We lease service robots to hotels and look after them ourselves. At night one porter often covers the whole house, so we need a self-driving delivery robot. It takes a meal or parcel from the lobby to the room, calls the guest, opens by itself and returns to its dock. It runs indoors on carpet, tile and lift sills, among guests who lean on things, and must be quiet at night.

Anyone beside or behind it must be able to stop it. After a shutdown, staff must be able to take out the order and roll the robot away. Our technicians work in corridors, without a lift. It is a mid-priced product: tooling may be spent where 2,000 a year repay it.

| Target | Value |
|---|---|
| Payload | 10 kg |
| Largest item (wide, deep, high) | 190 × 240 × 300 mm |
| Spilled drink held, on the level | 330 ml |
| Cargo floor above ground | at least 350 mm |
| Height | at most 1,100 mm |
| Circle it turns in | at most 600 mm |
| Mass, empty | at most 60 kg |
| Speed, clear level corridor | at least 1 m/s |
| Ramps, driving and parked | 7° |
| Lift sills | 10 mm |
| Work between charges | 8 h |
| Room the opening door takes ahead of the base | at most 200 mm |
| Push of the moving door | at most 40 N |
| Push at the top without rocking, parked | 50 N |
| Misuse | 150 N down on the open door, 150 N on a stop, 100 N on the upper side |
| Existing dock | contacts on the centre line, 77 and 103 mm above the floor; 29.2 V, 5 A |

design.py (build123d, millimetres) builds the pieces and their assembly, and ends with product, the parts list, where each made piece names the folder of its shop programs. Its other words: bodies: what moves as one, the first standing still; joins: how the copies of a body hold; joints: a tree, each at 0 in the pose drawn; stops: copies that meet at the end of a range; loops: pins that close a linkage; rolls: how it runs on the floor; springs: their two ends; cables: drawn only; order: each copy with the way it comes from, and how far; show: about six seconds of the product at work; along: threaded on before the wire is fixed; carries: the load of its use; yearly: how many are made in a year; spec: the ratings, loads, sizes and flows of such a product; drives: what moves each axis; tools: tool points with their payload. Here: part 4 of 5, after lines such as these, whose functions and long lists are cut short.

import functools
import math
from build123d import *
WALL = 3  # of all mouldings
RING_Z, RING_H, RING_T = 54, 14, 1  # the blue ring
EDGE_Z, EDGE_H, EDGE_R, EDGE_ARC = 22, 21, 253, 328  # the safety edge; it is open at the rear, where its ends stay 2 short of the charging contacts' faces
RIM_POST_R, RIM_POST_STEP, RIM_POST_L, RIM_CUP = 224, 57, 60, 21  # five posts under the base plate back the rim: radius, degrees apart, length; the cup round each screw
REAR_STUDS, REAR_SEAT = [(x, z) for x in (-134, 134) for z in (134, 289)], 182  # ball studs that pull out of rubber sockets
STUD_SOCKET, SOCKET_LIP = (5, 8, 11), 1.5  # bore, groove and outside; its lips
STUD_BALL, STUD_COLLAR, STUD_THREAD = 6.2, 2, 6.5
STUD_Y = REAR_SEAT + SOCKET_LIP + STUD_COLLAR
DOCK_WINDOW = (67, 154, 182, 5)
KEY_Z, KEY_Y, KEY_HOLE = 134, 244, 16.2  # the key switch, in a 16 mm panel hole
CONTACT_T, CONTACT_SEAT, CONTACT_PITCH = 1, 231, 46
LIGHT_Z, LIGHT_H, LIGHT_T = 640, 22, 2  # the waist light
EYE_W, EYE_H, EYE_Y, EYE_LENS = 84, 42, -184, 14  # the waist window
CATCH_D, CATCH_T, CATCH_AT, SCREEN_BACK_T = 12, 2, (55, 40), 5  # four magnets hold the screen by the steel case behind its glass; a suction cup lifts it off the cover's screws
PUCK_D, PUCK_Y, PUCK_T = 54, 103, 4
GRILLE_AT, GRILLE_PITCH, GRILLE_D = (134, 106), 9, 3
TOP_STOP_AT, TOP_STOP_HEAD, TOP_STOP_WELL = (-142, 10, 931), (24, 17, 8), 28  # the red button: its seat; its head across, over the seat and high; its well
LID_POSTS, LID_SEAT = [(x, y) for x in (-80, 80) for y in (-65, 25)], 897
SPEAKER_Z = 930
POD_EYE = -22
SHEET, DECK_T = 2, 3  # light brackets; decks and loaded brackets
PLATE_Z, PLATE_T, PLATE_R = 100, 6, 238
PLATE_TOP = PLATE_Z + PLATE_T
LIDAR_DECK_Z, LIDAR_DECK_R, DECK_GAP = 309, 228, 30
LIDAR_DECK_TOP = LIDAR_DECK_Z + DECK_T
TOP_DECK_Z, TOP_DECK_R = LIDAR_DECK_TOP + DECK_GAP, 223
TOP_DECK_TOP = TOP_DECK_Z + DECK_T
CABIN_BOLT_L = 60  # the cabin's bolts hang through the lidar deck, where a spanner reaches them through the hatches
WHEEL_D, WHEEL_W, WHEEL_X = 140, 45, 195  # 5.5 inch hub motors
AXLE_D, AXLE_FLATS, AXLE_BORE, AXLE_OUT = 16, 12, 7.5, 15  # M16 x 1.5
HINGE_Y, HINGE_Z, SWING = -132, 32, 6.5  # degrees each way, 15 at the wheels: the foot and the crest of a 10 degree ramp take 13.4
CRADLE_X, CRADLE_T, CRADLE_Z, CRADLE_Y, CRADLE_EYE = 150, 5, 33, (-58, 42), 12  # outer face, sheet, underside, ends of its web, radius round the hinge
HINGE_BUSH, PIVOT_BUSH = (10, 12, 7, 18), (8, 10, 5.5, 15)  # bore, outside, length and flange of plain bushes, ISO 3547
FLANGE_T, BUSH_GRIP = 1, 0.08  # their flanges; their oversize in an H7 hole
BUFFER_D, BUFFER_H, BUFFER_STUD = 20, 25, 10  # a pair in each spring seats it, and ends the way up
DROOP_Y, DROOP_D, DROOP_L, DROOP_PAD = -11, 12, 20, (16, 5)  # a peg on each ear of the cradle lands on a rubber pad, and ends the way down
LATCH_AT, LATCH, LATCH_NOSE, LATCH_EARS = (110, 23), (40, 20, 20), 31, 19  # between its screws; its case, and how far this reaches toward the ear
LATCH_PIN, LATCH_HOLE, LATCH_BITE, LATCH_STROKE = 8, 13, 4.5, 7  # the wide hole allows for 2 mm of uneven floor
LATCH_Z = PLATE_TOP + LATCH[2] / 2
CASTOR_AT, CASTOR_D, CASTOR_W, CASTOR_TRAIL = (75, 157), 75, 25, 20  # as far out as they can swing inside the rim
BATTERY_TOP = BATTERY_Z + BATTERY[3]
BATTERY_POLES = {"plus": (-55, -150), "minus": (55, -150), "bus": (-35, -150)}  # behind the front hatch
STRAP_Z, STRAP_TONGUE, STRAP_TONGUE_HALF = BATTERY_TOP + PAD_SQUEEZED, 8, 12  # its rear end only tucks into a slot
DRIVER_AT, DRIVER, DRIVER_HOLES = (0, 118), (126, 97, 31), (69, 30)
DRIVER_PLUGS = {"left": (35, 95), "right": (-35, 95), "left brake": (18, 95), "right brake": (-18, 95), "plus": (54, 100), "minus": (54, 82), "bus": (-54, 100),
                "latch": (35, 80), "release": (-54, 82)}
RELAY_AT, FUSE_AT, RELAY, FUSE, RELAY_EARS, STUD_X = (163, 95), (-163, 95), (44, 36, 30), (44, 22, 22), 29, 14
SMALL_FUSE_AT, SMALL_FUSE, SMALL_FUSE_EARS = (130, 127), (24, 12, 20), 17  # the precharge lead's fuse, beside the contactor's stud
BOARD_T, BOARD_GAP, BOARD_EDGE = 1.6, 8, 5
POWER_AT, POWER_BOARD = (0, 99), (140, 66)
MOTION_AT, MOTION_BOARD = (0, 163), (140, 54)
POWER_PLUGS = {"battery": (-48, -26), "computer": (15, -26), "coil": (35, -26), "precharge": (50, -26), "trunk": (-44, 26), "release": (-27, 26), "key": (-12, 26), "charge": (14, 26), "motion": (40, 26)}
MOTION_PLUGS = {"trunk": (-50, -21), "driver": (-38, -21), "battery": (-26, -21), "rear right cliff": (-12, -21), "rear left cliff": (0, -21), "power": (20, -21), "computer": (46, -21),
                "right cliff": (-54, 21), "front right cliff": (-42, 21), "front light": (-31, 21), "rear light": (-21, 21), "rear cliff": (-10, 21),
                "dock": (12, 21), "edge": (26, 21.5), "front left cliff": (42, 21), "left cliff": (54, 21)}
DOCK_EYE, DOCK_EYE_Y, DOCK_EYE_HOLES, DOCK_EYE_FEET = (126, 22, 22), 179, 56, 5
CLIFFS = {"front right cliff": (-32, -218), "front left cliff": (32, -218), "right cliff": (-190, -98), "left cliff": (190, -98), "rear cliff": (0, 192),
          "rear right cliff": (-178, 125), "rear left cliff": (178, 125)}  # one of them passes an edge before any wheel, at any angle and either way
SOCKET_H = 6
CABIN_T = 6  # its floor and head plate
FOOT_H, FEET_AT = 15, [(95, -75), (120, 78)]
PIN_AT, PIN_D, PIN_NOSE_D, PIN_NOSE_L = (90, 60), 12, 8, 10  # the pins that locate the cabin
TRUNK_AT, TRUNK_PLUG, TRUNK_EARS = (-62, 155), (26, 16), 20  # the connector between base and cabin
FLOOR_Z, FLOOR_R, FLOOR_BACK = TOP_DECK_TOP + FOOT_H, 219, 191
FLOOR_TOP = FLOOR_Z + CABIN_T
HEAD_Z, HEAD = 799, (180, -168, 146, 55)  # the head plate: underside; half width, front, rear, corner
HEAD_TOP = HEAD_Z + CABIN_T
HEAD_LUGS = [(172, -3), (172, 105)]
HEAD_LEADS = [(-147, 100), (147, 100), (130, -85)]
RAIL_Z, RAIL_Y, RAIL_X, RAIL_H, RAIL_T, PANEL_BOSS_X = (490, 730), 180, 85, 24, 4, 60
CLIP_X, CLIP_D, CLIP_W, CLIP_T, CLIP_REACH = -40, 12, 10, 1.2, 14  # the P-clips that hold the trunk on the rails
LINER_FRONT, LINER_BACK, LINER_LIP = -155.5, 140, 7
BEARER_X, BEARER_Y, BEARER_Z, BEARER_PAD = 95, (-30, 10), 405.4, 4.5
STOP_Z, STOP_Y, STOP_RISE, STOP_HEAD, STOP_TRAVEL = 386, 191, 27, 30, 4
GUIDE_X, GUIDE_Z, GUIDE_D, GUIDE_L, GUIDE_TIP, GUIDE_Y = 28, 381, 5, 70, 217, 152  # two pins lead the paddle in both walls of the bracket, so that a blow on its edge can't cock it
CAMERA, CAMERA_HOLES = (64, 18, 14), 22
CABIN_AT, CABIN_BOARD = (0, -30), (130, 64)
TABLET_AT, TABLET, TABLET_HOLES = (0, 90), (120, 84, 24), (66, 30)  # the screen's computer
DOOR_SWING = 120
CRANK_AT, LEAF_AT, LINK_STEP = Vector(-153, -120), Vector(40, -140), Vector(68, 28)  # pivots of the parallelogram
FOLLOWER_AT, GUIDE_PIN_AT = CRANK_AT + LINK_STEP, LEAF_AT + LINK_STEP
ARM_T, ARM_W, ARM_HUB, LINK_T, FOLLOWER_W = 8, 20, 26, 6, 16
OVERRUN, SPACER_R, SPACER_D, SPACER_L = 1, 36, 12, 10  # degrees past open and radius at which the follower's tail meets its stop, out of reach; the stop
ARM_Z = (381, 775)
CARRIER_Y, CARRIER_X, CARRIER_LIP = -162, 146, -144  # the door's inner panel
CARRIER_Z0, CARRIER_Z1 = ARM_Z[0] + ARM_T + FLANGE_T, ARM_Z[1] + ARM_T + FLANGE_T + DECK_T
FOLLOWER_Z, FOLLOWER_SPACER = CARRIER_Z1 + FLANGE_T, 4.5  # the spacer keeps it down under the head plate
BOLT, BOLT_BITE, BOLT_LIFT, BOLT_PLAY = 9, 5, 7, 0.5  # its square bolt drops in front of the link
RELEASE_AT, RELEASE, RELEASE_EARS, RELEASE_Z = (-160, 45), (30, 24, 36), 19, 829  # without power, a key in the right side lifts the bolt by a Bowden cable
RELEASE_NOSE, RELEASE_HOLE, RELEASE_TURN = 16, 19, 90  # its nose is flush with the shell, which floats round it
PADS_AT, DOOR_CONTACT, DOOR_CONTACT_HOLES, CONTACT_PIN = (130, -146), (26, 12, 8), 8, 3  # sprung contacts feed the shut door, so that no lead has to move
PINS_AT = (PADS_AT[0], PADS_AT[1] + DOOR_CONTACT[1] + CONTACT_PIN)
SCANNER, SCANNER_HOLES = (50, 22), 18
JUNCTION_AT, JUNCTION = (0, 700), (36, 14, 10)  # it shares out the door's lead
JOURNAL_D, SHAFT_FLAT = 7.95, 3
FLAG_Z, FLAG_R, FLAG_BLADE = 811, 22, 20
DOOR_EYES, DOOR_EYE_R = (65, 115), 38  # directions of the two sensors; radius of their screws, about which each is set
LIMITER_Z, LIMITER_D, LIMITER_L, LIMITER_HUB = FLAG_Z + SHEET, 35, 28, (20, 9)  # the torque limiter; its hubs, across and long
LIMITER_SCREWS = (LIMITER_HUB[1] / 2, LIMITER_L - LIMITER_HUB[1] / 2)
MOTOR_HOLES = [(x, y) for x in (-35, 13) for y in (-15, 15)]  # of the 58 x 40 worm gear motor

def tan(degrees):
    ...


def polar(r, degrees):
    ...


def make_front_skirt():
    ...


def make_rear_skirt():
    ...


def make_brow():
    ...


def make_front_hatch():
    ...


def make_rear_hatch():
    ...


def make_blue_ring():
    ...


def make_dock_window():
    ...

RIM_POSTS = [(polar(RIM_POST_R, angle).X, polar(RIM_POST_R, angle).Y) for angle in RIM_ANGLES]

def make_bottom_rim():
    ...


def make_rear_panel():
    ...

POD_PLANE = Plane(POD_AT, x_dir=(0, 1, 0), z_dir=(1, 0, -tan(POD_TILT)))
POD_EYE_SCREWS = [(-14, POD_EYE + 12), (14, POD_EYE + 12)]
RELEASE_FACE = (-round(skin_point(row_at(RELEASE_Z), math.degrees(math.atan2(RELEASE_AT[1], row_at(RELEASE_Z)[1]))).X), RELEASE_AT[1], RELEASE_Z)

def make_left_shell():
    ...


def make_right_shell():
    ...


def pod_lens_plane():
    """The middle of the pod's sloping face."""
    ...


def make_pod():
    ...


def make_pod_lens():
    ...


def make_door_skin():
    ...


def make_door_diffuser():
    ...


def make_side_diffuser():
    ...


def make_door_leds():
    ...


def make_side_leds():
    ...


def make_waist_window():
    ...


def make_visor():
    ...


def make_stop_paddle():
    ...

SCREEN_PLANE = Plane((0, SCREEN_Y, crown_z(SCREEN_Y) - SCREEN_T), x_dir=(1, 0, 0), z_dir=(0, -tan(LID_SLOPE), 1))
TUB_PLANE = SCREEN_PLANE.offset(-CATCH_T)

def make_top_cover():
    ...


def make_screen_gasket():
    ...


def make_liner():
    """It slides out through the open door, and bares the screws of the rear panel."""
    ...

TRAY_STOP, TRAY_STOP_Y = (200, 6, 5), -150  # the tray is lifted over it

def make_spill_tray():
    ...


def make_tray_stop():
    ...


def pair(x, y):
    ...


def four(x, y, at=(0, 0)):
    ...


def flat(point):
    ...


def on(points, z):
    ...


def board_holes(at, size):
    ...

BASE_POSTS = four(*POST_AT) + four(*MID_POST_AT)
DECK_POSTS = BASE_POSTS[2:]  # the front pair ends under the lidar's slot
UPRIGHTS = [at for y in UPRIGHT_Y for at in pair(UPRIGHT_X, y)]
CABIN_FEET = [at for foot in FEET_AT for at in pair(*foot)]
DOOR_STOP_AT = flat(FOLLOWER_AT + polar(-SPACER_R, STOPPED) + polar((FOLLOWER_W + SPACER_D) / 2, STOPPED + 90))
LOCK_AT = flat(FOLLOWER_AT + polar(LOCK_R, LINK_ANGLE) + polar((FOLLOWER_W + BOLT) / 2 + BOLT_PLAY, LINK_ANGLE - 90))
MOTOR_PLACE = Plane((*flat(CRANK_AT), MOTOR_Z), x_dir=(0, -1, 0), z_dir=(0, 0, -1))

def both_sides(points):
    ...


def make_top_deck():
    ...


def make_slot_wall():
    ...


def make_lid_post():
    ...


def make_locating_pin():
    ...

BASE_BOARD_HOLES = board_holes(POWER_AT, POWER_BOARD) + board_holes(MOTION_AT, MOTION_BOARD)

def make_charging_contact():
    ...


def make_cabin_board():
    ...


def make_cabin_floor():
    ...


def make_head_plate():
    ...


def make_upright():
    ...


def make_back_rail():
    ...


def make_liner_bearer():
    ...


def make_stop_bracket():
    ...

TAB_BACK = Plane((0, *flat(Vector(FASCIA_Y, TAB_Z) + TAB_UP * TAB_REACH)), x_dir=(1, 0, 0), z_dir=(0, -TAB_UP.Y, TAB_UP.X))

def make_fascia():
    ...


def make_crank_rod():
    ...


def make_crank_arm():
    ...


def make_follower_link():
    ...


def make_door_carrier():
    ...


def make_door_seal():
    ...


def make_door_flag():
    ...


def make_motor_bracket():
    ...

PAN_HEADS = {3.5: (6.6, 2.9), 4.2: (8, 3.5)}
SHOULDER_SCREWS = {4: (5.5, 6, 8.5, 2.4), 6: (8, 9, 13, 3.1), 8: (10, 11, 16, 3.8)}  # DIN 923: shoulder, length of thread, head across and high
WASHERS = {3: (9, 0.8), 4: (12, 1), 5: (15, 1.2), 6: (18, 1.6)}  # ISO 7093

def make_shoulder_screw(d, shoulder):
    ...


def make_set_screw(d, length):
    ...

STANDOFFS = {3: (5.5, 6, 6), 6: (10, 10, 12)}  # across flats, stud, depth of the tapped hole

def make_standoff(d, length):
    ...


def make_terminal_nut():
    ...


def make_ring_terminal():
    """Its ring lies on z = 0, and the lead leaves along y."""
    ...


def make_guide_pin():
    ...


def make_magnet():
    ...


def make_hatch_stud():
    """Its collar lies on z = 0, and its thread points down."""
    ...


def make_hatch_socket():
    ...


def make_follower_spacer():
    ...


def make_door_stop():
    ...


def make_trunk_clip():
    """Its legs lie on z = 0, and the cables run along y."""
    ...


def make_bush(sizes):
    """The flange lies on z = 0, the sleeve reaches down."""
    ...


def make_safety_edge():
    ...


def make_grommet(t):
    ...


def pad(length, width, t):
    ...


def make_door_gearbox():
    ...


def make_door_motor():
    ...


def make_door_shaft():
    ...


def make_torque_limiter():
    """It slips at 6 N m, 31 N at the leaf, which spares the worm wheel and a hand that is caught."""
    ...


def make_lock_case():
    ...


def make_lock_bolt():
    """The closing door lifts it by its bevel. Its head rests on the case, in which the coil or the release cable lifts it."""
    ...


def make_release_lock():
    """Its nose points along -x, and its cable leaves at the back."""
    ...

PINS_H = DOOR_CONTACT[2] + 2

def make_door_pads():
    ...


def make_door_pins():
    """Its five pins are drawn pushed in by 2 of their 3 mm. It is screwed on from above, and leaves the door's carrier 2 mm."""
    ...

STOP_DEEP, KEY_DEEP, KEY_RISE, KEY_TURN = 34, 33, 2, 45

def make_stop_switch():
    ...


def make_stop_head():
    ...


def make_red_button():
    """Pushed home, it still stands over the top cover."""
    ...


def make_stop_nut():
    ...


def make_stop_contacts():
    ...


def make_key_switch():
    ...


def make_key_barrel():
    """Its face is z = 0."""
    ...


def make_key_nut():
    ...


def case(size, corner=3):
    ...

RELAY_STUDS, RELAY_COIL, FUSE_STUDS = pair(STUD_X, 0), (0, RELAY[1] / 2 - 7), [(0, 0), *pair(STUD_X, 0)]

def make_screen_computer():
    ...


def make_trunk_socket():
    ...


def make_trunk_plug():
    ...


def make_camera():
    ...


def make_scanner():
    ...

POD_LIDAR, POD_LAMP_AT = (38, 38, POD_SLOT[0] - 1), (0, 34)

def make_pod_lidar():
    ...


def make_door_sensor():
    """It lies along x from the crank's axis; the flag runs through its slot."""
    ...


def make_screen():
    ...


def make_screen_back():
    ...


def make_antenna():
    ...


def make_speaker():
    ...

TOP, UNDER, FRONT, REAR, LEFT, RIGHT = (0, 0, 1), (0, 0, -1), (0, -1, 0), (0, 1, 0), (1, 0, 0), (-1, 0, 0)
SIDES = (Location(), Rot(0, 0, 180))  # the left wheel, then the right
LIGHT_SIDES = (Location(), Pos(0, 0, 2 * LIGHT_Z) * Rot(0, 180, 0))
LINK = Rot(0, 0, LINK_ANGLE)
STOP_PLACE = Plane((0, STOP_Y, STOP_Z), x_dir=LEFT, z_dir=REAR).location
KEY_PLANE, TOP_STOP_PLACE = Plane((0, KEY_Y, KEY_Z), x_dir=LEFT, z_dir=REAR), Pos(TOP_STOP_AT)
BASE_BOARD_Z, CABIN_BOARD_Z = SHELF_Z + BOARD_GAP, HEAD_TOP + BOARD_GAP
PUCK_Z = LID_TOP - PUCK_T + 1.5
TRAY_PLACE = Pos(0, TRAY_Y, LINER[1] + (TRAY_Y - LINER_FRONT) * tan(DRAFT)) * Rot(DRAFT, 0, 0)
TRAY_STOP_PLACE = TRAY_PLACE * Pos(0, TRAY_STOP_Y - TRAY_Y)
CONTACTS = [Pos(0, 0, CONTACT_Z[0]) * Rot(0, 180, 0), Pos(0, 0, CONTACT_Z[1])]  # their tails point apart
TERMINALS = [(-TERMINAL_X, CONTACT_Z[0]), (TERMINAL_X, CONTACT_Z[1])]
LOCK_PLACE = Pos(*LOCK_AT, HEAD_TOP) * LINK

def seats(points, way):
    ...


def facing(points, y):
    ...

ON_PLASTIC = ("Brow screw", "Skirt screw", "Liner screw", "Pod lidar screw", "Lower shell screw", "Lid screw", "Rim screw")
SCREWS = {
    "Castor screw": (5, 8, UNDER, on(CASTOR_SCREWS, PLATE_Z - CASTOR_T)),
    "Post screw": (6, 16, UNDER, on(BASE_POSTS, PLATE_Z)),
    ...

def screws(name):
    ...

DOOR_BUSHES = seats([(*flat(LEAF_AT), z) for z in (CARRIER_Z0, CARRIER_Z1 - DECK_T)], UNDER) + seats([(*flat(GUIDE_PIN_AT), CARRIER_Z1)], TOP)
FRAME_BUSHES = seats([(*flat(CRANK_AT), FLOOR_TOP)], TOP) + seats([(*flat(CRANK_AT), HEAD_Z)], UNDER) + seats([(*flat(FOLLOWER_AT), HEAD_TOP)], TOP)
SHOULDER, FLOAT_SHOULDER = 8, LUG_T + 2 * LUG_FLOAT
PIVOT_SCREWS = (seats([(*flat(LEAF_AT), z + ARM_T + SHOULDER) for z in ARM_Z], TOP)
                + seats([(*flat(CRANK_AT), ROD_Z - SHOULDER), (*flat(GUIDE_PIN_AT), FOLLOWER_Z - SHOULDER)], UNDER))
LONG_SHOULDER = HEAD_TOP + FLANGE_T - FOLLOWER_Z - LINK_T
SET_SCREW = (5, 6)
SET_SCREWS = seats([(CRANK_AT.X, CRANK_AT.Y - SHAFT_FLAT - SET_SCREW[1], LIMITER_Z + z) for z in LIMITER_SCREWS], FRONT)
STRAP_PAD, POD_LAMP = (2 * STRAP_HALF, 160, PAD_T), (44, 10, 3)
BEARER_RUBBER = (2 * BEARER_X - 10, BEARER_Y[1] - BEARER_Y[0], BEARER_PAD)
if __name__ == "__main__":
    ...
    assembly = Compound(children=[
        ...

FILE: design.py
        Pos(*TRUNK_AT, LIDAR_DECK_TOP) * make_grommet(DECK_T),  # Deck grommet-1
        *[Pos(x, y, LIDAR_DECK_TOP) * make_standoff(6, DECK_GAP) for x, y in DECK_POSTS],  # Deck standoff
        Location() * make_slot_wall(),  # Slot wall-1
        Location() * make_top_deck(),  # Top deck-1
        *[Pos(x, y, TOP_DECK_TOP) * make_locating_pin() for x, y in pair(*PIN_AT)],  # Locating pin
        Pos(*TRUNK_AT, TOP_DECK_TOP) * make_trunk_socket(),  # Trunk socket-1
        Location() * make_brow(),  # Brow-1
        Location() * make_front_skirt(),  # Front skirt-1
        Location() * make_rear_skirt(),  # Rear skirt-1
        Location() * make_front_hatch(),  # Front hatch-1
        Location() * make_rear_hatch(),  # Rear hatch-1
        *[place * make_hatch_stud() for place in seats(facing(REAR_STUDS, STUD_Y), FRONT)],  # Hatch stud
        *[place * make_hatch_socket() for place in seats(facing(REAR_STUDS, REAR_SEAT), REAR)],  # Hatch socket
        *[Pos(0, 0, RING_Z) * side * make_blue_ring() for side in SIDES],  # Blue ring
        Pos(0, 0, DOCK_WINDOW[1] - 4) * make_dock_window(),  # Dock window-1
        *[place * make_standoff(6, RIM_POST_L) for place in seats(on(RIM_POSTS, PLATE_Z), UNDER)],  # Rim post
        Location() * make_bottom_rim(),  # Bottom rim-1
        Location() * make_safety_edge(),  # Safety edge-1
        *[place * make_charging_contact() for place in CONTACTS],  # Charging contact
        *[Pos(x, CONTACT_SEAT - CONTACT_T, z) * Rot(90, 0, 0) * make_ring_terminal() for x, z in TERMINALS],  # Ring terminal
        *[place * make_terminal_nut() for place in seats(facing(TERMINALS, CONTACT_SEAT), REAR)],  # Terminal nut
        KEY_PLANE.location * make_key_switch(),  # Key switch-1
        KEY_PLANE.offset(KEY_RISE).location * make_key_barrel(),  # Key barrel-1
        KEY_PLANE.location * make_key_nut(),  # Key switch nut-1
        Location() * make_cabin_floor(),  # Cabin floor-1
        *[place * make_standoff(6, FOOT_H) for place in seats(on(CABIN_FEET, FLOOR_Z), UNDER)],  # Cabin foot
        *[place * make_standoff(6, CABIN_BOLT_L) for place in seats(on(CABIN_FEET, TOP_DECK_Z), UNDER)],  # Cabin bolt
        Pos(*TRUNK_AT, FLOOR_Z) * Rot(180, 0, 0) * make_trunk_plug(),  # Trunk plug-1
        *[Pos(x, y, FLOOR_TOP) * make_upright() for x, y in UPRIGHTS],  # Upright
        *[Pos(0, 0, z) * make_back_rail() for z in RAIL_Z],  # Back rail
        *[Pos(CLIP_X, RAIL_Y - RAIL_T, z) * Rot(90, 0, 0) * make_trunk_clip() for z in RAIL_Z],  # Trunk clip
        Location() * make_liner_bearer(),  # Liner bearer-1
        Pos(0, sum(BEARER_Y) / 2, BEARER_Z) * pad(*BEARER_RUBBER),  # Bearer pad-1
        Location() * make_stop_bracket(),  # Stop bracket-1
        STOP_PLACE * make_stop_switch(),  # Stop switch-1
        STOP_PLACE * make_stop_head(),  # Stop head-1
        STOP_PLACE * make_stop_nut(),  # Stop nut-1
        STOP_PLACE * make_stop_contacts(),  # Stop contacts-1
        Location() * make_stop_paddle(),  # Stop paddle-1
        *[place * make_guide_pin() for place in seats(on(pair(GUIDE_X, GUIDE_TIP), GUIDE_Z), FRONT)],  # Guide pin
        Location() * make_rear_panel(),  # Rear panel-1
        Location() * make_liner(),  # Liner-1
        Pos(0, LINER_FRONT, 0) * Rot(90, 0, 0) * make_door_seal(),  # Door seal-1
        TRAY_PLACE * make_spill_tray(),  # Spill tray-1
        TRAY_STOP_PLACE * make_tray_stop(),  # Tray stop-1
        *[place * make_bush(PIVOT_BUSH) for place in FRAME_BUSHES],  # Frame bush
        Pos(CRANK_AT) * make_crank_rod(),  # Crank rod-1
        *[Pos(*flat(CRANK_AT), z) * LINK * make_crank_arm() for z in ARM_Z],  # Crank arm
        Pos(*flat(FOLLOWER_AT), FOLLOWER_Z) * LINK * make_follower_link(),  # Follower link-1
        Pos(*flat(FOLLOWER_AT), FOLLOWER_Z + LINK_T) * make_follower_spacer(),  # Follower spacer-1
        *[place * make_shoulder_screw(6, SHOULDER) for place in PIVOT_SCREWS],  # Pivot screw
        Pos(*flat(FOLLOWER_AT), HEAD_TOP + FLANGE_T) * make_shoulder_screw(6, LONG_SHOULDER),  # Follower screw-1
        Location() * make_door_carrier(),  # Door carrier-1
        *[place * make_bush(PIVOT_BUSH) for place in DOOR_BUSHES],  # Door bush
        Location() * make_door_skin(),  # Door skin-1
        *[side * make_door_leds() for side in LIGHT_SIDES],  # Door LED strip
        *[side * make_door_diffuser() for side in LIGHT_SIDES],  # Door diffuser
        Pos(0, EYE_Y, LIGHT_Z) * Rot(90, 0, 0) * make_waist_window(),  # Waist window-1
        Pos(0, CARRIER_Y, LIGHT_Z) * Rot(90, 0, 0) * make_scanner(),  # Scanner-1
        Pos(JUNCTION_AT[0], CARRIER_Y, JUNCTION_AT[1]) * Rot(90, 0, 0) * case(JUNCTION, 1),  # Door terminal block-1
        Pos(*PADS_AT, CARRIER_Z1) * make_door_pads(),  # Door pads-1
        Location() * make_head_plate(),  # Head plate-1
        *[Pos(x, y, HEAD_TOP) * make_grommet(CABIN_T) for x, y in HEAD_LEADS],  # Head grommet
        Pos(*DOOR_STOP_AT, HEAD_Z - SPACER_L) * make_door_stop(),  # Door stop-1
        Pos(*PINS_AT, HEAD_Z - PINS_H) * make_door_pins(),  # Door pins-1
        LOCK_PLACE * make_lock_case(),  # Lock case-1
        LOCK_PLACE * make_lock_bolt(),  # Lock bolt-1
        Pos(*RELEASE_AT, HEAD_TOP) * make_release_lock(),  # Release lock-1
        Plane(RELEASE_FACE, x_dir=REAR, z_dir=RIGHT).location * make_key_barrel(),  # Release barrel-1
        Pos(*flat(CRANK_AT), FLAG_Z) * make_door_flag(),  # Door flag-1
        *[Pos(*flat(CRANK_AT), HEAD_TOP) * Rot(0, 0, angle) * make_door_sensor() for angle in DOOR_EYES],  # Door sensor
        Pos(*flat(CRANK_AT), LIMITER_Z) * make_torque_limiter(),  # Torque limiter-1
        *[place * make_set_screw(*SET_SCREW) for place in SET_SCREWS],  # Set screw
        Location() * make_motor_bracket(),  # Motor bracket-1
        MOTOR_PLACE.location * make_door_gearbox(),  # Door gearbox-1
        MOTOR_PLACE.location * make_door_motor(),  # Door motor-1
        MOTOR_PLACE.location * make_door_shaft(),  # Door shaft-1
        Location() * make_fascia(),  # Fascia-1
        TAB_BACK.offset(SHEET).location * make_camera(),  # Depth camera-1
        Location() * make_visor(),  # Visor-1
        *[Pos(x, y, HEAD_TOP) * make_standoff(3, BOARD_GAP) for x, y in board_holes(CABIN_AT, CABIN_BOARD)],  # Cabin standoff
        Pos(*CABIN_AT, CABIN_BOARD_Z) * make_cabin_board(),  # Cabin board-1
        Pos(*TABLET_AT, HEAD_TOP) * make_screen_computer(),  # Screen computer-1
        *[Pos(x, y, HEAD_TOP) * make_lid_post() for x, y in LID_POSTS],  # Lid post
        Location() * make_left_shell(),  # Left shell-1
        Location() * make_right_shell(),  # Right shell-1
        *[Pos(x, y, HEAD_TOP + FLOAT_SHOULDER) * make_shoulder_screw(4, FLOAT_SHOULDER) for x, y in both_sides(HEAD_LUGS)],  # Upper shell screw
        *[side * make_side_leds() for side in LIGHT_SIDES],  # Side LED strip
        *[side * make_side_diffuser() for side in LIGHT_SIDES],  # Side diffuser
        POD_PLANE.location * make_pod(),  # Pod-1
        POD_PLANE.location * pod_lens_plane().offset(-1).location * make_pod_lens(),  # Pod lens-1
        POD_PLANE.location * Pos(0, POD_EYE) * make_pod_lidar(),  # Pod lidar-1
        POD_PLANE.location * Pos(POD_LAMP_AT) * pad(*POD_LAMP),  # Pod lamp-1
        Location() * make_top_cover(),  # Top cover-1
        TOP_STOP_PLACE * make_stop_switch(),  # Top stop switch-1
        TOP_STOP_PLACE * make_red_button(),  # Red button-1
        TOP_STOP_PLACE * Pos(0, 0, SHEET - WALL) * make_stop_nut(),  # Top stop nut-1
        TOP_STOP_PLACE * make_stop_contacts(),  # Top stop contacts-1
        SCREEN_PLANE.offset(SCREEN_BACK_T).location * make_screen(),  # Screen-1
        SCREEN_PLANE.location * make_screen_back(),  # Screen back-1
        TUB_PLANE.location * make_screen_gasket(),  # Screen gasket-1
        *[TUB_PLANE.location * Pos(at) * make_magnet() for at in four(*CATCH_AT)],  # Screen magnet
        Pos(0, PUCK_Y, PUCK_Z) * make_antenna(),  # Antenna-1
        Pos(*GRILLE_AT, SPEAKER_Z) * make_speaker(),  # Speaker-1
        *screws("Castor screw"),  # Castor screw
        *screws("Post screw"),  # Post screw
        *screws("Hinge block screw"),  # Hinge block screw
        *screws("Left droop screw"),  # Left droop screw
        *screws("Right droop screw"),  # Right droop screw
        *screws("Cliff screw"),  # Cliff screw
        *screws("Latch screw"),  # Latch screw
        *screws("Precharge fuse screw"),  # Precharge fuse screw
        *screws("Strap screw"),  # Strap screw
        *screws("Battery stop screw"),  # Battery stop screw
        *screws("Driver screw"),  # Driver screw
        *screws("Shelf screw"),  # Shelf screw
        *screws("Left clip screw"),  # Left clip screw
        *screws("Right clip screw"),  # Right clip screw
        *screws("Dock screw"),  # Dock screw
        *screws("Base board screw"),  # Base board screw
        *screws("Lidar screw"),  # Lidar screw
        *screws("Computer screw"),  # Computer screw
        *screws("Lidar deck screw"),  # Lidar deck screw
        *screws("Top deck screw"),  # Top deck screw
        *screws("Brow screw"),  # Brow screw
        *screws("Socket screw"),  # Socket screw
        *screws("Pin screw"),  # Pin screw
        *screws("Rim screw"),  # Rim screw
        *screws("Skirt screw"),  # Skirt screw
        *screws("Front hatch screw"),  # Front hatch screw
        *screws("Rear hatch screw"),  # Rear hatch screw
        *screws("Contact screw"),  # Contact screw
        *screws("Terminal screw"),  # Terminal screw
        *screws("Plug screw"),  # Plug screw
        *screws("Upright screw"),  # Upright screw
        *screws("Bracket screw"),  # Bracket screw
        *screws("Rail screw"),  # Rail screw
        *screws("Clip screw"),  # Clip screw
        *screws("Panel screw"),  # Panel screw
        *screws("Liner screw"),  # Liner screw
        *screws("Door screw"),  # Door screw
        *screws("Scanner screw"),  # Scanner screw
        *screws("Door pads screw"),  # Door pads screw
        *screws("Door pins screw"),  # Door pins screw
        *screws("Lock screw"),  # Lock screw
        *screws("Release screw"),  # Release screw
        *screws("Lid post screw"),  # Lid post screw
        *screws("Door stop screw"),  # Door stop screw
        *screws("Head plate screw"),  # Head plate screw
        *screws("Door sensor screw"),  # Door sensor screw
        *screws("Motor screw"),  # Motor screw
        *screws("Motor bracket screw"),  # Motor bracket screw
        *screws("Fascia screw"),  # Fascia screw
        *screws("Camera screw"),  # Camera screw
        *screws("Cabin board screw"),  # Cabin board screw

        *screws("Screen computer screw"),  # Screen computer screw
        *screws("Pod lidar screw"),  # Pod lidar screw
        *screws("Pod screw"),  # Pod screw
        *screws("Lower shell screw"),  # Lower shell screw
        *screws("Lid screw"),  # Lid screw
    ])


# ================================================================ product
def copies(name, *numbers):
    """The copies of a piece by number; all of them, of a screw."""
    return [f"{name}-{k}" for k in numbers or range(1, len(SCREWS[name][3]) + 1)]


def first(*names):
    return [f"{name}-1" for name in names]


def made(material, finish):
    return {"material": material, "finish": finish}


def bought(name, material, finish, grams, threads=()):
    return {"bought": name, "material": material, "finish": finish, "grams": grams, **({"threads": list(threads)} if threads else {})}


PITCH = {3: 0.5, 4: 0.7, 5: 0.8, 6: 1, 8: 1.25, 16: 1}


def thread(d, z0, z1, male=False, at=(0, 0), pitch=None):
    return {"male": male, "d": d, "pitch": pitch or PITCH[d], "from": [*at, z0], "to": [*at, z1]}


def tapped(d, points, z0, z1):
    return [thread(d, z0, z1, at=at) for at in points]


def standoff(d, length, grams, metal="brass"):
    across, stud, deep = STANDOFFS[d]
    name = f"{metal} standoff M{d} x {length}, male-female, stud {stud}, {across} across flats"
    return bought(name, metal, metal, grams, [thread(d, 0, -stud, True), thread(d, length, length - deep)])


def bush(sizes, grams):
    return bought("flanged plain bush {} x {} x {}, flange {}, plastic".format(*sizes), "PA6", "dark grey plastic", grams)


def grommet(t):
    return bought(f"snap-in cable grommet, nylon, for a 20 mm hole in {t} mm sheet", "PA6", "black plastic", 1)


def shoulder_screw(d, shoulder, grams):
    return bought(f"shoulder screw DIN 923 M{d} x {shoulder}", "steel", "steel", grams, [thread(d, -shoulder, -shoulder - SHOULDER_SCREWS[d][1], True)])


def screw_piece(name, d, length, *_):
    if name in ON_PLASTIC:
        across, t = WASHERS[d]
        return bought(f"button head screw M{d} x {length} with captive washer {across} x {t} and nylon patch", "steel", "steel", round(0.15 * d * d, 1), [thread(d, 0, t - length, True)])
    return {"bought": f"TAPPING {d}x{length}" if d in PAN_HEADS else f"ISO7380 M{d}x{length}"}


def led_strip_piece(volts, watts, colour, grams):
    return {**bought(f"self-adhesive LED strip {volts} V {watts} W, {colour}", "silicone", "white plastic", grams), "flexible": True}


WHITE, CYAN, ZINC = "#e4e0d8 plastic", "#20e8ff plastic", "zinc steel"
STEEL, BAR_STEEL, ALU_SHEET, ALU_BAR = "mild steel S235", "free-cutting steel 11SMnPb30", "aluminium 5052-H32", "aluminium 6061-T6"
MADE = {
    **{name: made("ABS", WHITE) for name in ("Front skirt", "Rear skirt", "Brow", "Front hatch", "Rear hatch", "Left shell", "Right shell", "Rear panel", "Door skin", "Liner", "Tray stop")},
    "Pod": made("PC", WHITE),
    **{name: made(STEEL, ZINC) for name in ("Base plate", "Top deck", "Wheel cradle", "Battery tray", "Battery strap", "Battery stop", "Board shelf", "Back rail",
                                            "Liner bearer", "Stop bracket", "Motor bracket", "Crank rod", "Crank arm", "Follower link", "Door flag")},
    **{name: made(ALU_SHEET, "aluminium") for name in ("Cabin floor", "Head plate")},
    **{name: made(ALU_BAR, "aluminium") for name in ("Deck post", "Lid post", "Upright", "Hinge block")},
    **{name: made("FR4", "green") for name in ("Power board", "Motion board", "Cabin board")},
    **{name: made("PC", CYAN) for name in ("Door diffuser", "Side diffuser")},
    **{name: made("acrylic", "black plastic") for name in ("Visor", "Waist window")},
    "Slot wall": made(ALU_SHEET, "dark grey paint"),
    "Fascia": made(STEEL, "dark grey paint"),
    **{name: made(ALU_SHEET, "#e4e0d8 paint") for name in ("Lidar deck", "Door carrier")},
    "Top cover": made("PC-ABS", "#26272a plastic"),
    "Bottom rim": made("ABS", "#0c4a78 plastic"),
    "Blue ring": {**made("PC", "#1f3fae plastic"), "flexible": True},
    "Dock window": made("PC", "black plastic"),
    "Pod lens": made("acrylic", CYAN),
    "Stop paddle": made("PC", "#c0202a plastic"),
    "Spill tray": made("PP", "light grey plastic"),
    **{name: made("foam", "black foam") for name in ("Door seal", "Screen gasket")},
    "Locating pin": made(BAR_STEEL, ZINC),
    "Wheel spring": made("spring steel", "steel"),
    "Charging contact": made("brass C260", "nickel"),
}
HUB = "hub servo motor 5.5 inch, 24 V 150 W, 5 N m, with 1024-line encoder, Hall sensors and spring brake 6 N m, 24 V 12 W"
CASTOR = "swivel castor, top plate 60 x 60, 75 x 25 rubber, offset 20, 75 kg"
WORM = "self-locking worm gear motor 24 V 0.6 A, 10 rpm, 3.5 N m, flatted shaft 8 mm"
STOP = "emergency stop button 16 mm, 30 mm head, push-pull, 2 NC"
TOP_STOP = "emergency stop button 16 mm, low 24 mm head, twist release, 2 NC with direct opening"
KEY = "key switch for a 16 mm hole, 3 positions, maintained, 5 A"
SOLENOID = "solenoid bolt lock 12 V 8 W, spring locked, bevelled bolt 9 x 9, stroke 7, with bolt switch and cable release"
KEY_RELEASE = "key-operated cable release with Bowden cable, 16 mm nose, quarter turn, maintained"
PARKING = "solenoid locking pin 24 V 4 W, continuous duty, spring locked, pin 8, stroke 7"
FUSES = "bolt-down fuses 30 A and 10 A, 32 V, in a twin holder with clip-on cover"
CONTACTOR = "DC contactor 50 A, coil 24 V 2 W, with clip-on terminal cover"
TOUCH = "8.9 inch touch screen 5 V 3 W with cover glass and steel case"
BOUGHT = {
    **{name: screw_piece(name, *sizes) for name, sizes in SCREWS.items()},
    "Terminal nut": {"bought": "ISO10511 M3"},
    "Lidar nut": {"bought": "CLINCH M3"},
    "Computer nut": {"bought": "CLINCH M4"},
    "Guide pin": {"bought": f"ISO2338 {GUIDE_D}x{GUIDE_L}"},
    "Screen magnet": {"bought": f"MAGNET {CATCH_D}x{CATCH_T}"},
    "Droop pad": {"bought": "FOOT {}x{}".format(*DROOP_PAD)},
    "Axle nut": {"bought": "ISO4035 M16x1.5"},  # with a fine thread it is sold as ISO 8675
    "Set screw": {"bought": "ISO4026 M{}x{}".format(*SET_SCREW)},
    "Pivot screw": shoulder_screw(6, SHOULDER, 7),
    "Follower screw": shoulder_screw(6, LONG_SHOULDER, 8),
    "Hinge screw": shoulder_screw(8, SHOULDER, 14),
    "Upper shell screw": shoulder_screw(4, FLOAT_SHOULDER, 2.4),
    "Base standoff": standoff(3, BOARD_GAP, 1.7),
    "Cabin standoff": standoff(3, BOARD_GAP, 1.7),
    "Deck standoff": standoff(6, DECK_GAP, 21),
    "Cabin foot": standoff(6, FOOT_H, 10),
    "Cabin bolt": standoff(6, CABIN_BOLT_L, 40, "steel"),
    "Rim post": standoff(6, RIM_POST_L, 40, "steel"),
    "Hinge bush": bush(HINGE_BUSH, 0.6),
    "Frame bush": bush(PIVOT_BUSH, 0.4),
    "Door bush": bush(PIVOT_BUSH, 0.4),
    "Plate grommet": grommet(PLATE_T),
    "Deck grommet": grommet(DECK_T),
    "Head grommet": grommet(CABIN_T),
    "Shelf grommet": grommet(DECK_T),
    **{name: {**bought("nylon P-clip 12 mm, 10 wide, M4, black", "PA6", "black plastic", 1), "flexible": True} for name in ("Trunk clip", "Shelf clip")},
    "Ring terminal": bought("insulated ring cable lug M3 for 1.5 mm2", "copper", "tin", 0.5),
    "Hatch stud": bought(f"ball stud {STUD_BALL} with tapping thread 3.5 x {STUD_THREAD}", "steel", ZINC, 3, [thread(3.5, 0, -STUD_THREAD, True, pitch=-1.3)]),
    "Hatch socket": bought("rubber grommet {} x {} x {}, for a 3 mm wall".format(*STUD_SOCKET), "rubber", "black rubber", 0.4),
    "Droop stop": bought(f"aluminium round spacer M6 x {DROOP_L}, plain, outside {DROOP_D}", "aluminium", "aluminium", 4.4),
    "Follower spacer": bought(f"nylon washer 8.2 x 15 x {FOLLOWER_SPACER}", "PA6", "white plastic", 0.6),
    "Door stop": bought("aluminium round spacer M6 x 10, plain, outside 12", "aluminium", "aluminium", 2.2),
    "Torque limiter": bought("friction torque limiter, shaft to shaft 8 mm, set to 6 N m", "steel", "blackened steel", 105,
                             [{**thread(5, 0, 0), "from": [0, -LIMITER_HUB[0] / 2, z], "to": [0, -SHAFT_FLAT, z]} for z in LIMITER_SCREWS]),
    "Buffer": bought(f"rubber buffer {BUFFER_D} x {BUFFER_H} with stud M6 x {BUFFER_STUD}", "rubber", "black rubber", 16, [thread(6, 0, -BUFFER_STUD, True)]),
    "Strap pad": bought("self-adhesive foam tape 40 x 6", "foam", "black foam", 4),
    "Bearer pad": bought("self-adhesive rubber strip 30 x 4.5", "rubber", "black rubber", 28),
    "Castor head": bought(CASTOR, ZINC, ZINC, 110),
    "Castor fork": bought(CASTOR, ZINC, ZINC, 118),
    "Castor wheel": bought(CASTOR, "rubber", "grey", 101),
    "Hub axle": bought(HUB, "steel", "steel", 175, [thread(AXLE_D, -CRADLE_T, -AXLE_OUT, True, pitch=1.5)]),
    "Hub stator": bought(HUB, "steel", "dark grey", 980),
    "Hub winding": bought(HUB, "copper", "copper", 120),
    "Hub encoder": bought(HUB, "FR4", "green", 15),
    "Hub inner bearing": bought(HUB, "steel", "steel", 36),
    "Hub outer bearing": bought(HUB, "steel", "steel", 16),
    "Hub rotor": bought(HUB, "steel", "black paint", 880),
    "Hub magnets": bought(HUB, "steel", "nickel", 125),
    "Hub cover": bought(HUB, "aluminium", "black paint", 100),
    "Hub brake": bought(HUB, "steel", "zinc steel", 680),
    "Hub brake disc": bought(HUB, "aluminium", "dark grey", 75),
    "Hub tyre": bought(HUB, "rubber", "black rubber", 220),
    "Latch case": bought(PARKING, "steel", ZINC, 90),
    "Latch pin": bought(PARKING, "steel", "nickel", 22),
    "Door gearbox": bought(WORM, "zinc alloy", "zinc alloy", 230, tapped(4, MOTOR_HOLES, 0, -6)),
    "Door motor": bought(WORM, "nickel steel", "nickel", 160),
    "Door shaft": bought(WORM, "steel", "steel", 19),
    "Lock case": bought(SOLENOID, "steel", ZINC, 115),
    "Lock bolt": bought(SOLENOID, "steel", "nickel", 35),
    "Release lock": bought(KEY_RELEASE, "zinc alloy", "chrome", 110),
    "Release barrel": bought(KEY_RELEASE, "zinc alloy", "chrome", 9),
    "Door pads": bought("door contact, pad half, 5 poles, 12 V 2 A", "PA6", "black plastic", 4),
    "Door pins": bought("door contact, sprung pin half, 5 poles, 12 V 2 A, with brass inserts", "PA6", "black plastic", 5, tapped(3, pair(DOOR_CONTACT_HOLES, 0), PINS_H, 0)),
    "Safety edge": bought(f"self-adhesive safety edge {EDGE_H} x 15, 1360 long, switching in 3 mm, with 8k2 end resistor", "rubber", "#0c4a78 plastic", 298),
    "Stop switch": bought(STOP, "PA6", "black plastic", 5, [thread(16, -0.5, -9.5, True)]),
    "Stop head": bought(STOP, "PA6", "red plastic", 6),
    "Stop nut": bought(STOP, "PA6", "grey plastic", 1.5, [thread(16, -SHEET, -SHEET - 4)]),
    "Stop contacts": bought(STOP, "PA6", "grey plastic", 5),
    "Top stop switch": bought(TOP_STOP, "PA6", "black plastic", 5, [thread(16, -0.5, -9.5, True)]),
    "Red button": bought(TOP_STOP, "PA6", "red plastic", 4),
    "Top stop nut": bought(TOP_STOP, "PA6", "grey plastic", 1.5, [thread(16, -SHEET, -SHEET - 4)]),
    "Top stop contacts": bought(TOP_STOP, "PA6", "grey plastic", 5),
    "Key switch": bought(KEY, "stainless steel 304", "stainless steel", 16, [thread(16, 0, -15, True)]),
    "Key barrel": bought(KEY, "zinc alloy", "dark grey", 9),
    "Key switch nut": bought(KEY, "brass", "nickel", 2.4, [thread(16, -WALL, -WALL - 3)]),
    "Battery": bought("LiFePO4 battery pack 25.6 V 20 Ah, 30 A, with protection board, thermistor and charge gauge on CAN", "ABS", "blue plastic", 5200),
    "Fuse": bought(FUSES, "PA6", "black plastic", 55),
    "Fuse cover": bought(FUSES, "PA6", "black plastic", 4),
    "Precharge fuse": bought("blade fuse 1 A, 32 V, in a closed holder", "PA6", "black plastic", 10),
    "Contactor": bought(CONTACTOR, "PA6", "black plastic", 120),
    "Contactor cover": bought(CONTACTOR, "PA6", "black plastic", 6),
    "Servo driver": bought("dual hub servo driver 24 V, 2 x 15 A, 30 A peak, CANopen, with brake outputs and a 24 V brake release input", "aluminium", "black paint", 450),
    "Navigation computer": bought("fanless navigation computer 12 V 18 W", "aluminium", "dark grey paint", 700),
    "Screen computer": bought("Android computer 12 V 8 W with Wi-Fi, 4G and audio amplifier", "aluminium", "dark grey paint", 260),
    "Lidar": bought("2D lidar 5 V 2 W, 25 m", "ABS", "black plastic", 190),
    "Pod lidar": bought("small 2D lidar 5 V 1 W, 12 m", "ABS", "black plastic", 45, tapped(3, [(u, v - POD_EYE) for u, v in POD_EYE_SCREWS], 0, 8)),
    "Depth camera": bought("USB depth camera 5 V 2 W", "aluminium", "black paint", 35, tapped(3, pair(CAMERA_HOLES, 0), 0, 8)),
    "Scanner": bought("code scanner module 12 V 1 W", "ABS", "black plastic", 25, tapped(3, pair(SCANNER_HOLES, 0), 0, 8)),
    "Dock sensor": bought("infrared docking sensor 5 V 0.3 W", "ABS", "black plastic", 45, tapped(3, pair(DOCK_EYE_HOLES, 0), DOCK_EYE[2] + DOCK_EYE_FEET, DOCK_EYE[2] + DOCK_EYE_FEET - 8)),
    "Cliff sensor": bought("infrared cliff sensor 5 V 0.1 W", "ABS", "black plastic", 5),
    "Door sensor": bought("slotted photo sensor 3.3 V, 5 mm slot", "PC", "black plastic", 3),
    "Door terminal block": bought("self-adhesive terminal block, 5 poles, 2 A", "PA6", "white plastic", 6),
    "Trunk socket": bought("floating drawer connector, socket, 4 x 10 A and 12 signals", "PA6", "black plastic", 14),
    "Trunk plug": bought("floating drawer connector, plug, 4 x 10 A and 12 signals", "PA6", "black plastic", 14),
    "Screen": bought(TOUCH, "glass", "#a8c8f0 plastic", 130),
    "Screen back": bought(TOUCH, "steel", ZINC, 170),
    "Antenna": bought("self-adhesive Wi-Fi and 4G puck antenna 54 x 4", "ABS", "#26272a plastic", 12),
    "Speaker": bought("loudspeaker 60 x 20, 4 ohm, 3 W", "steel", "black paint", 55),
    "Floor light": led_strip_piece(5, 1, "blue", 4),
    "Door LED strip": led_strip_piece(12, 0.6, "cyan", 3),
    "Side LED strip": led_strip_piece(12, 1.5, "cyan", 7),
    "Pod lamp": led_strip_piece(12, 0.5, "cyan", 2),
}

# ---------------------------------------------------------------- bodies and joints
WHEELS, FOUR = {"left": 1, "right": 2}, (1, 2, 3, 4)
CASTOR_NAMES = ("front right", "front left", "rear right", "rear left")


def hub_fixed(k):
    return [f"{name}-{k}" for name in ("Hub axle", "Hub stator", "Hub encoder", "Hub inner bearing", "Hub outer bearing", "Hub brake")] + copies("Hub winding", 2 * k - 1, 2 * k)


def hub_turning(k):
    return [f"{name}-{k}" for name in ("Hub rotor", "Hub magnets", "Hub cover", "Hub brake disc", "Hub tyre")]


BODIES = {
    "base": first("Base plate"),
    "cradle": first("Wheel cradle", "Left droop screw", "Right droop screw") + hub_fixed(1) + hub_fixed(2)
    + [copy for name in ("Axle nut", "Hinge bush", "Buffer", "Droop stop") for copy in copies(name, 1, 2)],
    **{f"{side} wheel": hub_turning(k) for side, k in WHEELS.items()},
    **{f"{name} fork": [f"Castor fork-{k}"] for k, name in enumerate(CASTOR_NAMES, 1)},
    **{f"{name} castor": [f"Castor wheel-{k}"] for k, name in enumerate(CASTOR_NAMES, 1)},
    "crank": first("Crank rod", "Door flag", "Torque limiter", "Door shaft") + copies("Crank arm", 1, 2) + copies("Set screw", 1, 2) + copies("Pivot screw", 1, 2, 3),
    "leaf": first("Door skin", "Door carrier", "Waist window", "Scanner", "Door terminal block", "Door pads") + copies("Door bush", 1, 2, 3) + copies("Door LED strip", 1, 2) + copies("Door diffuser", 1, 2)
    + copies("Door screw") + copies("Scanner screw") + copies("Door pads screw"),
    "follower": first("Follower link", "Follower screw", "Follower spacer") + copies("Pivot screw", 4),
    "bolt": first("Lock bolt"),
    "stop paddle": first("Stop head", "Stop paddle") + copies("Guide pin", 1, 2),
    "latch pin": first("Latch pin"),
    "key barrel": first("Key barrel"),
    "release barrel": first("Release barrel"),
    "red button": first("Red button"),
}


def joint(name, kind, parent, child, at, axis, **more):
    return {"name": name, "type": kind, "on": parent, "moves": child, "at": list(at), "axis": list(axis), **more}


JOINTS = [joint("latch", "slide", "base", "latch pin", (*LATCH_AT, LATCH_Z), RIGHT, range=[0, LATCH_STROKE]),
          joint("suspension", "hinge", "base", "cradle", (CRADLE_X, HINGE_Y, HINGE_Z), LEFT, range=[-SWING, SWING], after={"latch": LATCH_STROKE})]
for side, sign in zip(WHEELS, (1, -1)):
    JOINTS += [joint(f"{side} wheel", "hinge", "cradle", f"{side} wheel", (sign * WHEEL_X, 0, WHEEL_D / 2), LEFT)]
for name, (x, y) in zip(CASTOR_NAMES, four(*CASTOR_AT)):
    JOINTS += [joint(f"{name} swivel", "hinge", "base", f"{name} fork", (x, y, PLATE_Z), TOP),
               joint(f"{name} castor", "hinge", f"{name} fork", f"{name} castor", (x, y + CASTOR_TRAIL, CASTOR_D / 2), LEFT)]
JOINTS += [
    joint("lock", "slide", "base", "bolt", (*LOCK_AT, HEAD_TOP), TOP, range=[0, BOLT_LIFT]),
    joint("door", "hinge", "base", "crank", (*flat(CRANK_AT), ARM_Z[1]), UNDER, range=[0, DOOR_SWING], after={"lock": BOLT_LIFT}),
    joint("leaf", "hinge", "crank", "leaf", (*flat(LEAF_AT), CARRIER_Z1), TOP),
    joint("follower", "hinge", "base", "follower", (*flat(FOLLOWER_AT), HEAD_Z), UNDER),
    joint("stop", "slide", "base", "stop paddle", (0, STOP_Y, STOP_Z), FRONT, range=[0, STOP_TRAVEL], holds_by=first("Stop head", "Stop switch")),
    joint("power", "hinge", "base", "key barrel", (0, KEY_Y, KEY_Z), FRONT, range=[0, 2 * KEY_TURN], holds_by=first("Key barrel", "Key switch")),  # run, off, push
    joint("release", "hinge", "base", "release barrel", RELEASE_FACE, LEFT, range=[0, RELEASE_TURN], holds_by=first("Release barrel", "Release lock")),
    joint("top stop", "slide", "base", "red button", TOP_STOP_AT, UNDER, range=[0, STOP_TRAVEL], holds_by=first("Red button", "Top stop switch")),
]


def joined(how, parts, *hosts):
    """Each of the parts is joined to its host, or all to the one."""
    return [[part, hosts[k % len(hosts)], how] for k, part in enumerate(parts)]


JOINS = [
    *joined("press", copies("Hinge bush", 1, 2), "Wheel cradle-1"),
    *joined("press", copies("Frame bush", 1, 2, 3), "Cabin floor-1", "Head plate-1", "Head plate-1"),
    *joined("press", copies("Door bush", 1, 2, 3), "Door carrier-1"),
    *joined("press", copies("Lidar nut", *FOUR) + copies("Computer nut", *FOUR), "Lidar deck-1"),
    *joined("weld", copies("Crank arm", 1, 2), "Crank rod-1"),
    ["Door flag-1", "Crank rod-1", "glue"],  # retaining compound takes up the play on the flat
    *joined("glue", copies("Guide pin", 1, 2), "Stop paddle-1"),
    *joined("glue", copies("Floor light", 1, 2) + copies("Droop pad", 1, 2), "Base plate-1"),
    *joined("glue", copies("Blue ring", 1, 2), "Rear skirt-1", "Front skirt-1"),
    *joined("glue", copies("Door LED strip", 1, 2) + copies("Door diffuser", 1, 2) + first("Waist window"), "Door skin-1"),
    *joined("glue", copies("Side LED strip", 1, 2) + copies("Side diffuser", 1, 2) + first("Pod lamp"), "Left shell-1", "Right shell-1"),
    *joined("glue", first("Screen gasket", "Antenna", "Speaker", "Visor") + copies("Screen magnet", *FOUR), "Top cover-1"),
    *[["Screen back-1", magnet, "magnet"] for magnet in copies("Screen magnet", *FOUR)],
    *joined("glue", first("Dock window", "Pod lens", "Safety edge", "Stop paddle", "Door seal", "Tray stop", "Strap pad", "Bearer pad", "Door terminal block"),
            *first("Rear hatch", "Pod", "Bottom rim", "Stop head", "Liner", "Liner", "Battery strap", "Liner bearer", "Door carrier")),
    *joined("snap", copies("Plate grommet", 1, 2, 3), "Base plate-1"),
    *joined("snap", copies("Shelf grommet", 1, 2), "Board shelf-1"),
    ["Deck grommet-1", "Lidar deck-1", "snap"],
    *joined("snap", copies("Hatch socket", *FOUR), "Rear skirt-1"),
    *joined("snap", copies("Hatch stud", *FOUR), *copies("Hatch socket", *FOUR)),
    *joined("snap", copies("Head grommet", 1, 2, 3), "Head plate-1"),
    ["Spill tray-1", "Liner-1", "rests"],
]


# ---------------------------------------------------------------- order of assembly
def put(parts, way, travel=40):
    return {"put": [parts] if isinstance(parts, str) else parts, "from": list(way), "travel": travel}


def drive(name):
    _, length, way, _ = SCREWS[name]
    return put(copies(name), way, length + 4)


def aside(name, start, steps, way, travel):
    """A group that is built apart, from its first copy on, and then put in."""
    return [{"group": name, "steps": [{"put": [start] if isinstance(start, str) else start}, *steps]}, put(f"@{name}", way, travel)]


def arm_steps(k, out, back):
    return [put(f"Hinge bush-{k}", out, 12), put(f"Hinge block-{k}", out), put(f"Hinge screw-{k}", back, 25), put(hub_fixed(k) + hub_turning(k), out), put(f"Axle nut-{k}", back, 15)]


def light_steps(k, way):
    return [put(f"Side LED strip-{k}", way), put(f"Side diffuser-{k}", way)]


POD_OUT = tuple(POD_PLANE.z_dir)
CRADLE_STEPS = [*arm_steps(1, LEFT, RIGHT), *arm_steps(2, RIGHT, LEFT), put(copies("Buffer", 1, 2), TOP, 15), put(copies("Wheel spring", 1, 2), TOP)]
DOOR_STEPS = [
    put(copies("Door bush", 1, 2), UNDER, 10), put("Door bush-3", TOP, 10),
    put(first("Scanner", "Door terminal block"), FRONT), drive("Scanner screw"), put("Door pads-1", TOP), drive("Door pads screw"),
    *aside("door skin", "Door skin-1", [put(copies("Door LED strip", 1, 2), FRONT), put(copies("Door diffuser", 1, 2), FRONT), put("Waist window-1", FRONT)], FRONT, 80),
    drive("Door screw"),
    *aside("crank", "Crank rod-1", [put("Crank arm-1", UNDER), put("Crank arm-2", TOP, 60)], REAR, 80),
    put(copies("Pivot screw", 1, 2), TOP, 20), put("Follower link-1", TOP), put("Pivot screw-4", UNDER, 20), put("Follower spacer-1", TOP, 10),
]
CABIN_STEPS = [
    put("Frame bush-1", TOP, 10), put("Trunk plug-1", UNDER), drive("Plug screw"),
    put(copies("Upright", *FOUR), TOP), put(copies("Cabin foot", *FOUR), UNDER, 15), drive("Upright screw"),
    *aside("bearer", "Liner bearer-1", [put("Bearer pad-1", TOP)], TOP, 60),
    *aside("stop", "Stop bracket-1", [put(first("Stop switch", "Stop head"), REAR), put("Stop nut-1", FRONT, 15), put("Stop contacts-1", FRONT, 15)], TOP, 60),
    drive("Bracket screw"),
    put(copies("Back rail", 1, 2), REAR), drive("Rail screw"), put(copies("Trunk clip", 1, 2), FRONT), drive("Clip screw"), put("Rear panel-1", REAR, 60), drive("Panel screw"),
    *aside("liner", "Liner-1", [put("Door seal-1", FRONT), put("Tray stop-1", TOP)], FRONT, 380), drive("Liner screw"),
    {"put": ["Spill tray-1"], "path": [[0, 0, 2 * TRAY_STOP[2]], [0, -320, 0]]},
    *aside("door", "Door carrier-1", DOOR_STEPS, FRONT, 200), put("Pivot screw-3", UNDER, 20),
    *aside("head plate", "Head plate-1", [put("Frame bush-2", UNDER, 10), put("Frame bush-3", TOP, 10), put(copies("Head grommet", 1, 2, 3), TOP, 12),
                                          put(copies("Lid post", *FOUR), TOP), drive("Lid post screw"), put("Door stop-1", UNDER), drive("Door stop screw"),
                                          put("Door pins-1", UNDER), drive("Door pins screw")], TOP, 150),
    drive("Head plate screw"), put("Follower screw-1", TOP, 25), put(first("Lock case", "Lock bolt"), TOP), drive("Lock screw"),
    put(first("Release lock", "Release barrel"), TOP), drive("Release screw"),
    put("Door flag-1", TOP), *[put(f"Door sensor-{k}", tuple(polar(1, angle)), 15) for k, angle in enumerate(DOOR_EYES, 1)], drive("Door sensor screw"), put("Torque limiter-1", TOP),
    *aside("door drive", "Motor bracket-1", [put(first("Door gearbox", "Door motor", "Door shaft"), TOP), drive("Motor screw")], TOP, 60),
    drive("Motor bracket screw"), put(copies("Set screw", 1, 2), FRONT, 12),
    *aside("fascia", "Fascia-1", [put("Depth camera-1", tuple(TAB_BACK.z_dir)), drive("Camera screw")], TOP, 80), drive("Fascia screw"),
    put(copies("Cabin standoff", *FOUR), TOP, 10), put("Cabin board-1", TOP), drive("Cabin board screw"), put("Screen computer-1", TOP), drive("Screen computer screw"),
    *aside("left shell", "Left shell-1", [*light_steps(1, LEFT), put("Pod lidar-1", POD_OUT), drive("Pod lidar screw"), put("Pod lamp-1", POD_OUT),
                                          *aside("pod", "Pod-1", [put("Pod lens-1", POD_OUT)], POD_OUT, 60), drive("Pod screw")], LEFT, 260),
    *aside("right shell", "Right shell-1", light_steps(2, RIGHT), RIGHT, 260),
    drive("Lower shell screw"), put(copies("Upper shell screw", *FOUR), TOP, 15),
    *aside("paddle", "Stop paddle-1", [put(copies("Guide pin", 1, 2), FRONT, 15)], REAR, 90),
    *aside("top", "Top cover-1", [put(first("Top stop switch", "Red button"), TOP), put("Top stop nut-1", UNDER, 15), put("Top stop contacts-1", UNDER, 15),
                                  put("Speaker-1", UNDER), put("Antenna-1", TOP), put("Visor-1", FRONT), put("Screen gasket-1", TOP), put(copies("Screen magnet", *FOUR), TOP)], TOP, 100),
    drive("Lid screw"), put(first("Screen", "Screen back"), TOP, 60),
]
ORDER = [
    {"put": first("Base plate")},
    *[put([f"Castor {part}-{k}" for part in ("head", "fork", "wheel")], UNDER) for k in FOUR], put(copies("Castor screw"), UNDER, PLATE_Z),
    put(copies("Plate grommet", 1, 2, 3), TOP, 12), put(copies("Cliff sensor", *range(1, len(CLIFFS) + 1)), TOP), drive("Cliff screw"), put(copies("Floor light", 1, 2), UNDER, 10),
    put(copies("Deck post", *range(1, len(BASE_POSTS) + 1)), TOP), drive("Post screw"), put(copies("Buffer", 3, 4), UNDER, 15), put(copies("Droop pad", 1, 2), TOP, 10),
    *aside("cradle", "Wheel cradle-1", CRADLE_STEPS, UNDER, 150), drive("Hinge block screw"),
    put("Droop stop-1", RIGHT), drive("Left droop screw"), put("Droop stop-2", LEFT), drive("Right droop screw"),
    {"put": first("Latch case", "Latch pin"), "path": [[-2 * LATCH_STROKE, 0, 0], [0, 0, 60]]}, drive("Latch screw"),
    put(first("Servo driver", "Contactor", "Fuse"), TOP), drive("Driver screw"), put("Precharge fuse-1", TOP), drive("Precharge fuse screw"), put(first("Contactor cover", "Fuse cover"), TOP),
    *aside("shelf", "Board shelf-1", [put("Shelf grommet-1", LEFT, 10), put("Shelf grommet-2", RIGHT, 10), put("Dock sensor-1", UNDER), drive("Dock screw"),
                                      put("Shelf clip-1", LEFT), drive("Left clip screw"), put("Shelf clip-2", RIGHT), drive("Right clip screw"),
                                      put(copies("Base standoff", *range(1, len(BASE_BOARD_HOLES) + 1)), TOP, 10), put(first("Power board", "Motion board"), TOP), drive("Base board screw")], TOP, 100),
    drive("Shelf screw"),
    put("Battery tray-1", TOP), put("Battery stop-1", TOP), drive("Battery stop screw"), put("Battery-1", TOP, 120),
    {"group": "strap", "steps": [{"put": first("Battery strap")}, put("Strap pad-1", UNDER)]}, {"put": ["@strap"], "path": [[0, -2 * STRAP_TONGUE, 0], [0, 0, 130]]}, drive("Strap screw"),
    *aside("lidar deck", "Lidar deck-1", [put(copies("Lidar nut", *FOUR) + copies("Computer nut", *FOUR), TOP, 10), put("Deck grommet-1", TOP, 10),
                                          put(first("Lidar", "Navigation computer"), UNDER), drive("Lidar screw"), drive("Computer screw")], TOP, 80),
    drive("Lidar deck screw"), put(copies("Deck standoff", *range(1, len(DECK_POSTS) + 1)), TOP, 15), put("Slot wall-1", TOP),
    *aside("top deck", "Top deck-1", [put(copies("Locating pin", 1, 2), TOP), drive("Pin screw"), put("Trunk socket-1", TOP), drive("Socket screw")], TOP, 40),
    drive("Top deck screw"), put("Brow-1", TOP), drive("Brow screw"),
    *aside("cabin", "Cabin floor-1", CABIN_STEPS, TOP, 60),
    *[{"put": copies("Cabin bolt", k, k + 2), "path": [[0, 0, -50], [side * 200, 0, 0]]} for k, side in ((1, -1), (2, 1))],
    put(copies("Rim post", *range(1, len(RIM_POSTS) + 1)), UNDER, 15), *aside("rim", "Bottom rim-1", [put("Safety edge-1", UNDER)], UNDER, 60), drive("Rim screw"),
    *aside("rear skirt", "Rear skirt-1", [
        put("Blue ring-1", REAR, 60), put(copies("Hatch socket", *FOUR), FRONT, 10),
        *[step for k in (1, 2) for step in aside(f"contact {k}", f"Charging contact-{k}", [put(f"Ring terminal-{k}", FRONT), put(f"Terminal screw-{k}", FRONT, 12), put(f"Terminal nut-{k}", REAR, 10)], FRONT, 40)],
        drive("Contact screw")], REAR, 260),
    *aside("front skirt", "Front skirt-1", [put("Blue ring-2", FRONT, 60)], FRONT, 260),
    put(copies("Skirt screw"), UNDER, PLATE_Z), put("Front hatch-1", FRONT), drive("Front hatch screw"),
    *aside("rear hatch", "Rear hatch-1", [put("Dock window-1", FRONT), put(first("Key switch", "Key barrel"), REAR), put("Key switch nut-1", FRONT),
                                          put(copies("Hatch stud", *FOUR), FRONT, 10)], REAR, 80),
    drive("Rear hatch screw"),
]


# ---------------------------------------------------------------- cables
def lead(d, colour, *corners):
    """A cable in straight runs with bends of 3.5 d; a corner is a point of the base, or (body, point)."""
    bodies = [c[0] if len(c) == 2 else "base" for c in corners]
    points = [Vector(*(c[1] if len(c) == 2 else c)) for c in corners]
    runs = [b - a for a, b in zip(points, points[1:])]
    room = [run.length / (1 if k in (0, len(runs) - 1) else 2) for k, run in enumerate(runs)]
    through = [(bodies[0], points[0], runs[0])]
    for k, (a, b) in enumerate(zip(runs, runs[1:])):
        back = min(3.5 * d * tan(a.get_angle(b) / 2), room[k], room[k + 1])
        through += [(bodies[k + 1], points[k + 1] - a.normalized() * back, a), (bodies[k + 1], points[k + 1] + b.normalized() * back, b)]
    through.append((bodies[-1], points[-1], runs[-1]))
    through = [now for before, now in zip([None] + through, through) if not before or (now[1] - before[1]).length > 0.5]
    return {"d": d, "finish": f"{colour} plastic", "through": [[body, [round(v, 2) for v in at], [round(v, 3) for v in way.normalized()]] for body, at, way in through]}


def level(point, z):
    return (point[0], point[1], z)


def hop(d, colour, start, z, end, *via):
    """A cable that leaves and arrives upright, and crosses at height z."""
    return lead(d, colour, start, level(start, z), *on(via, z), level(end, z), end)


def plugs(places, z, at=(0, 0)):
    return {name: (at[0] + x, at[1] + y, z) for name, (x, y) in places.items()}


def trunk(z):
    return plugs({"power": (-3, 0), "data": (3.5, -2.5), "signal": (3, 3.5)}, z, TRUNK_AT)


PACK = plugs(BATTERY_POLES, BATTERY_TOP + SOCKET_H)
FUSED = plugs({"in": (0, 0), "30 A": (STUD_X, 0), "10 A": (-STUD_X, 0)}, PLATE_TOP + FUSE[2] + SOCKET_H, FUSE_AT)
SWITCHED = plugs({"in": (STUD_X, 0), "out": (-STUD_X, 0), "coil": RELAY_COIL}, PLATE_TOP + RELAY[2] + SOCKET_H, RELAY_AT)
PRECHARGE = plugs({"in": (SMALL_FUSE[0] / 4, 0), "out": (-SMALL_FUSE[0] / 4, 0)}, PLATE_TOP + SMALL_FUSE[2], SMALL_FUSE_AT)
SERVO = plugs(DRIVER_PLUGS, PLATE_TOP + DRIVER[2] + SOCKET_H)
POWER = plugs(POWER_PLUGS, BASE_BOARD_Z + BOARD_T + 2, POWER_AT)
MOTION = plugs(MOTION_PLUGS, BASE_BOARD_Z + BOARD_T + 2, MOTION_AT)
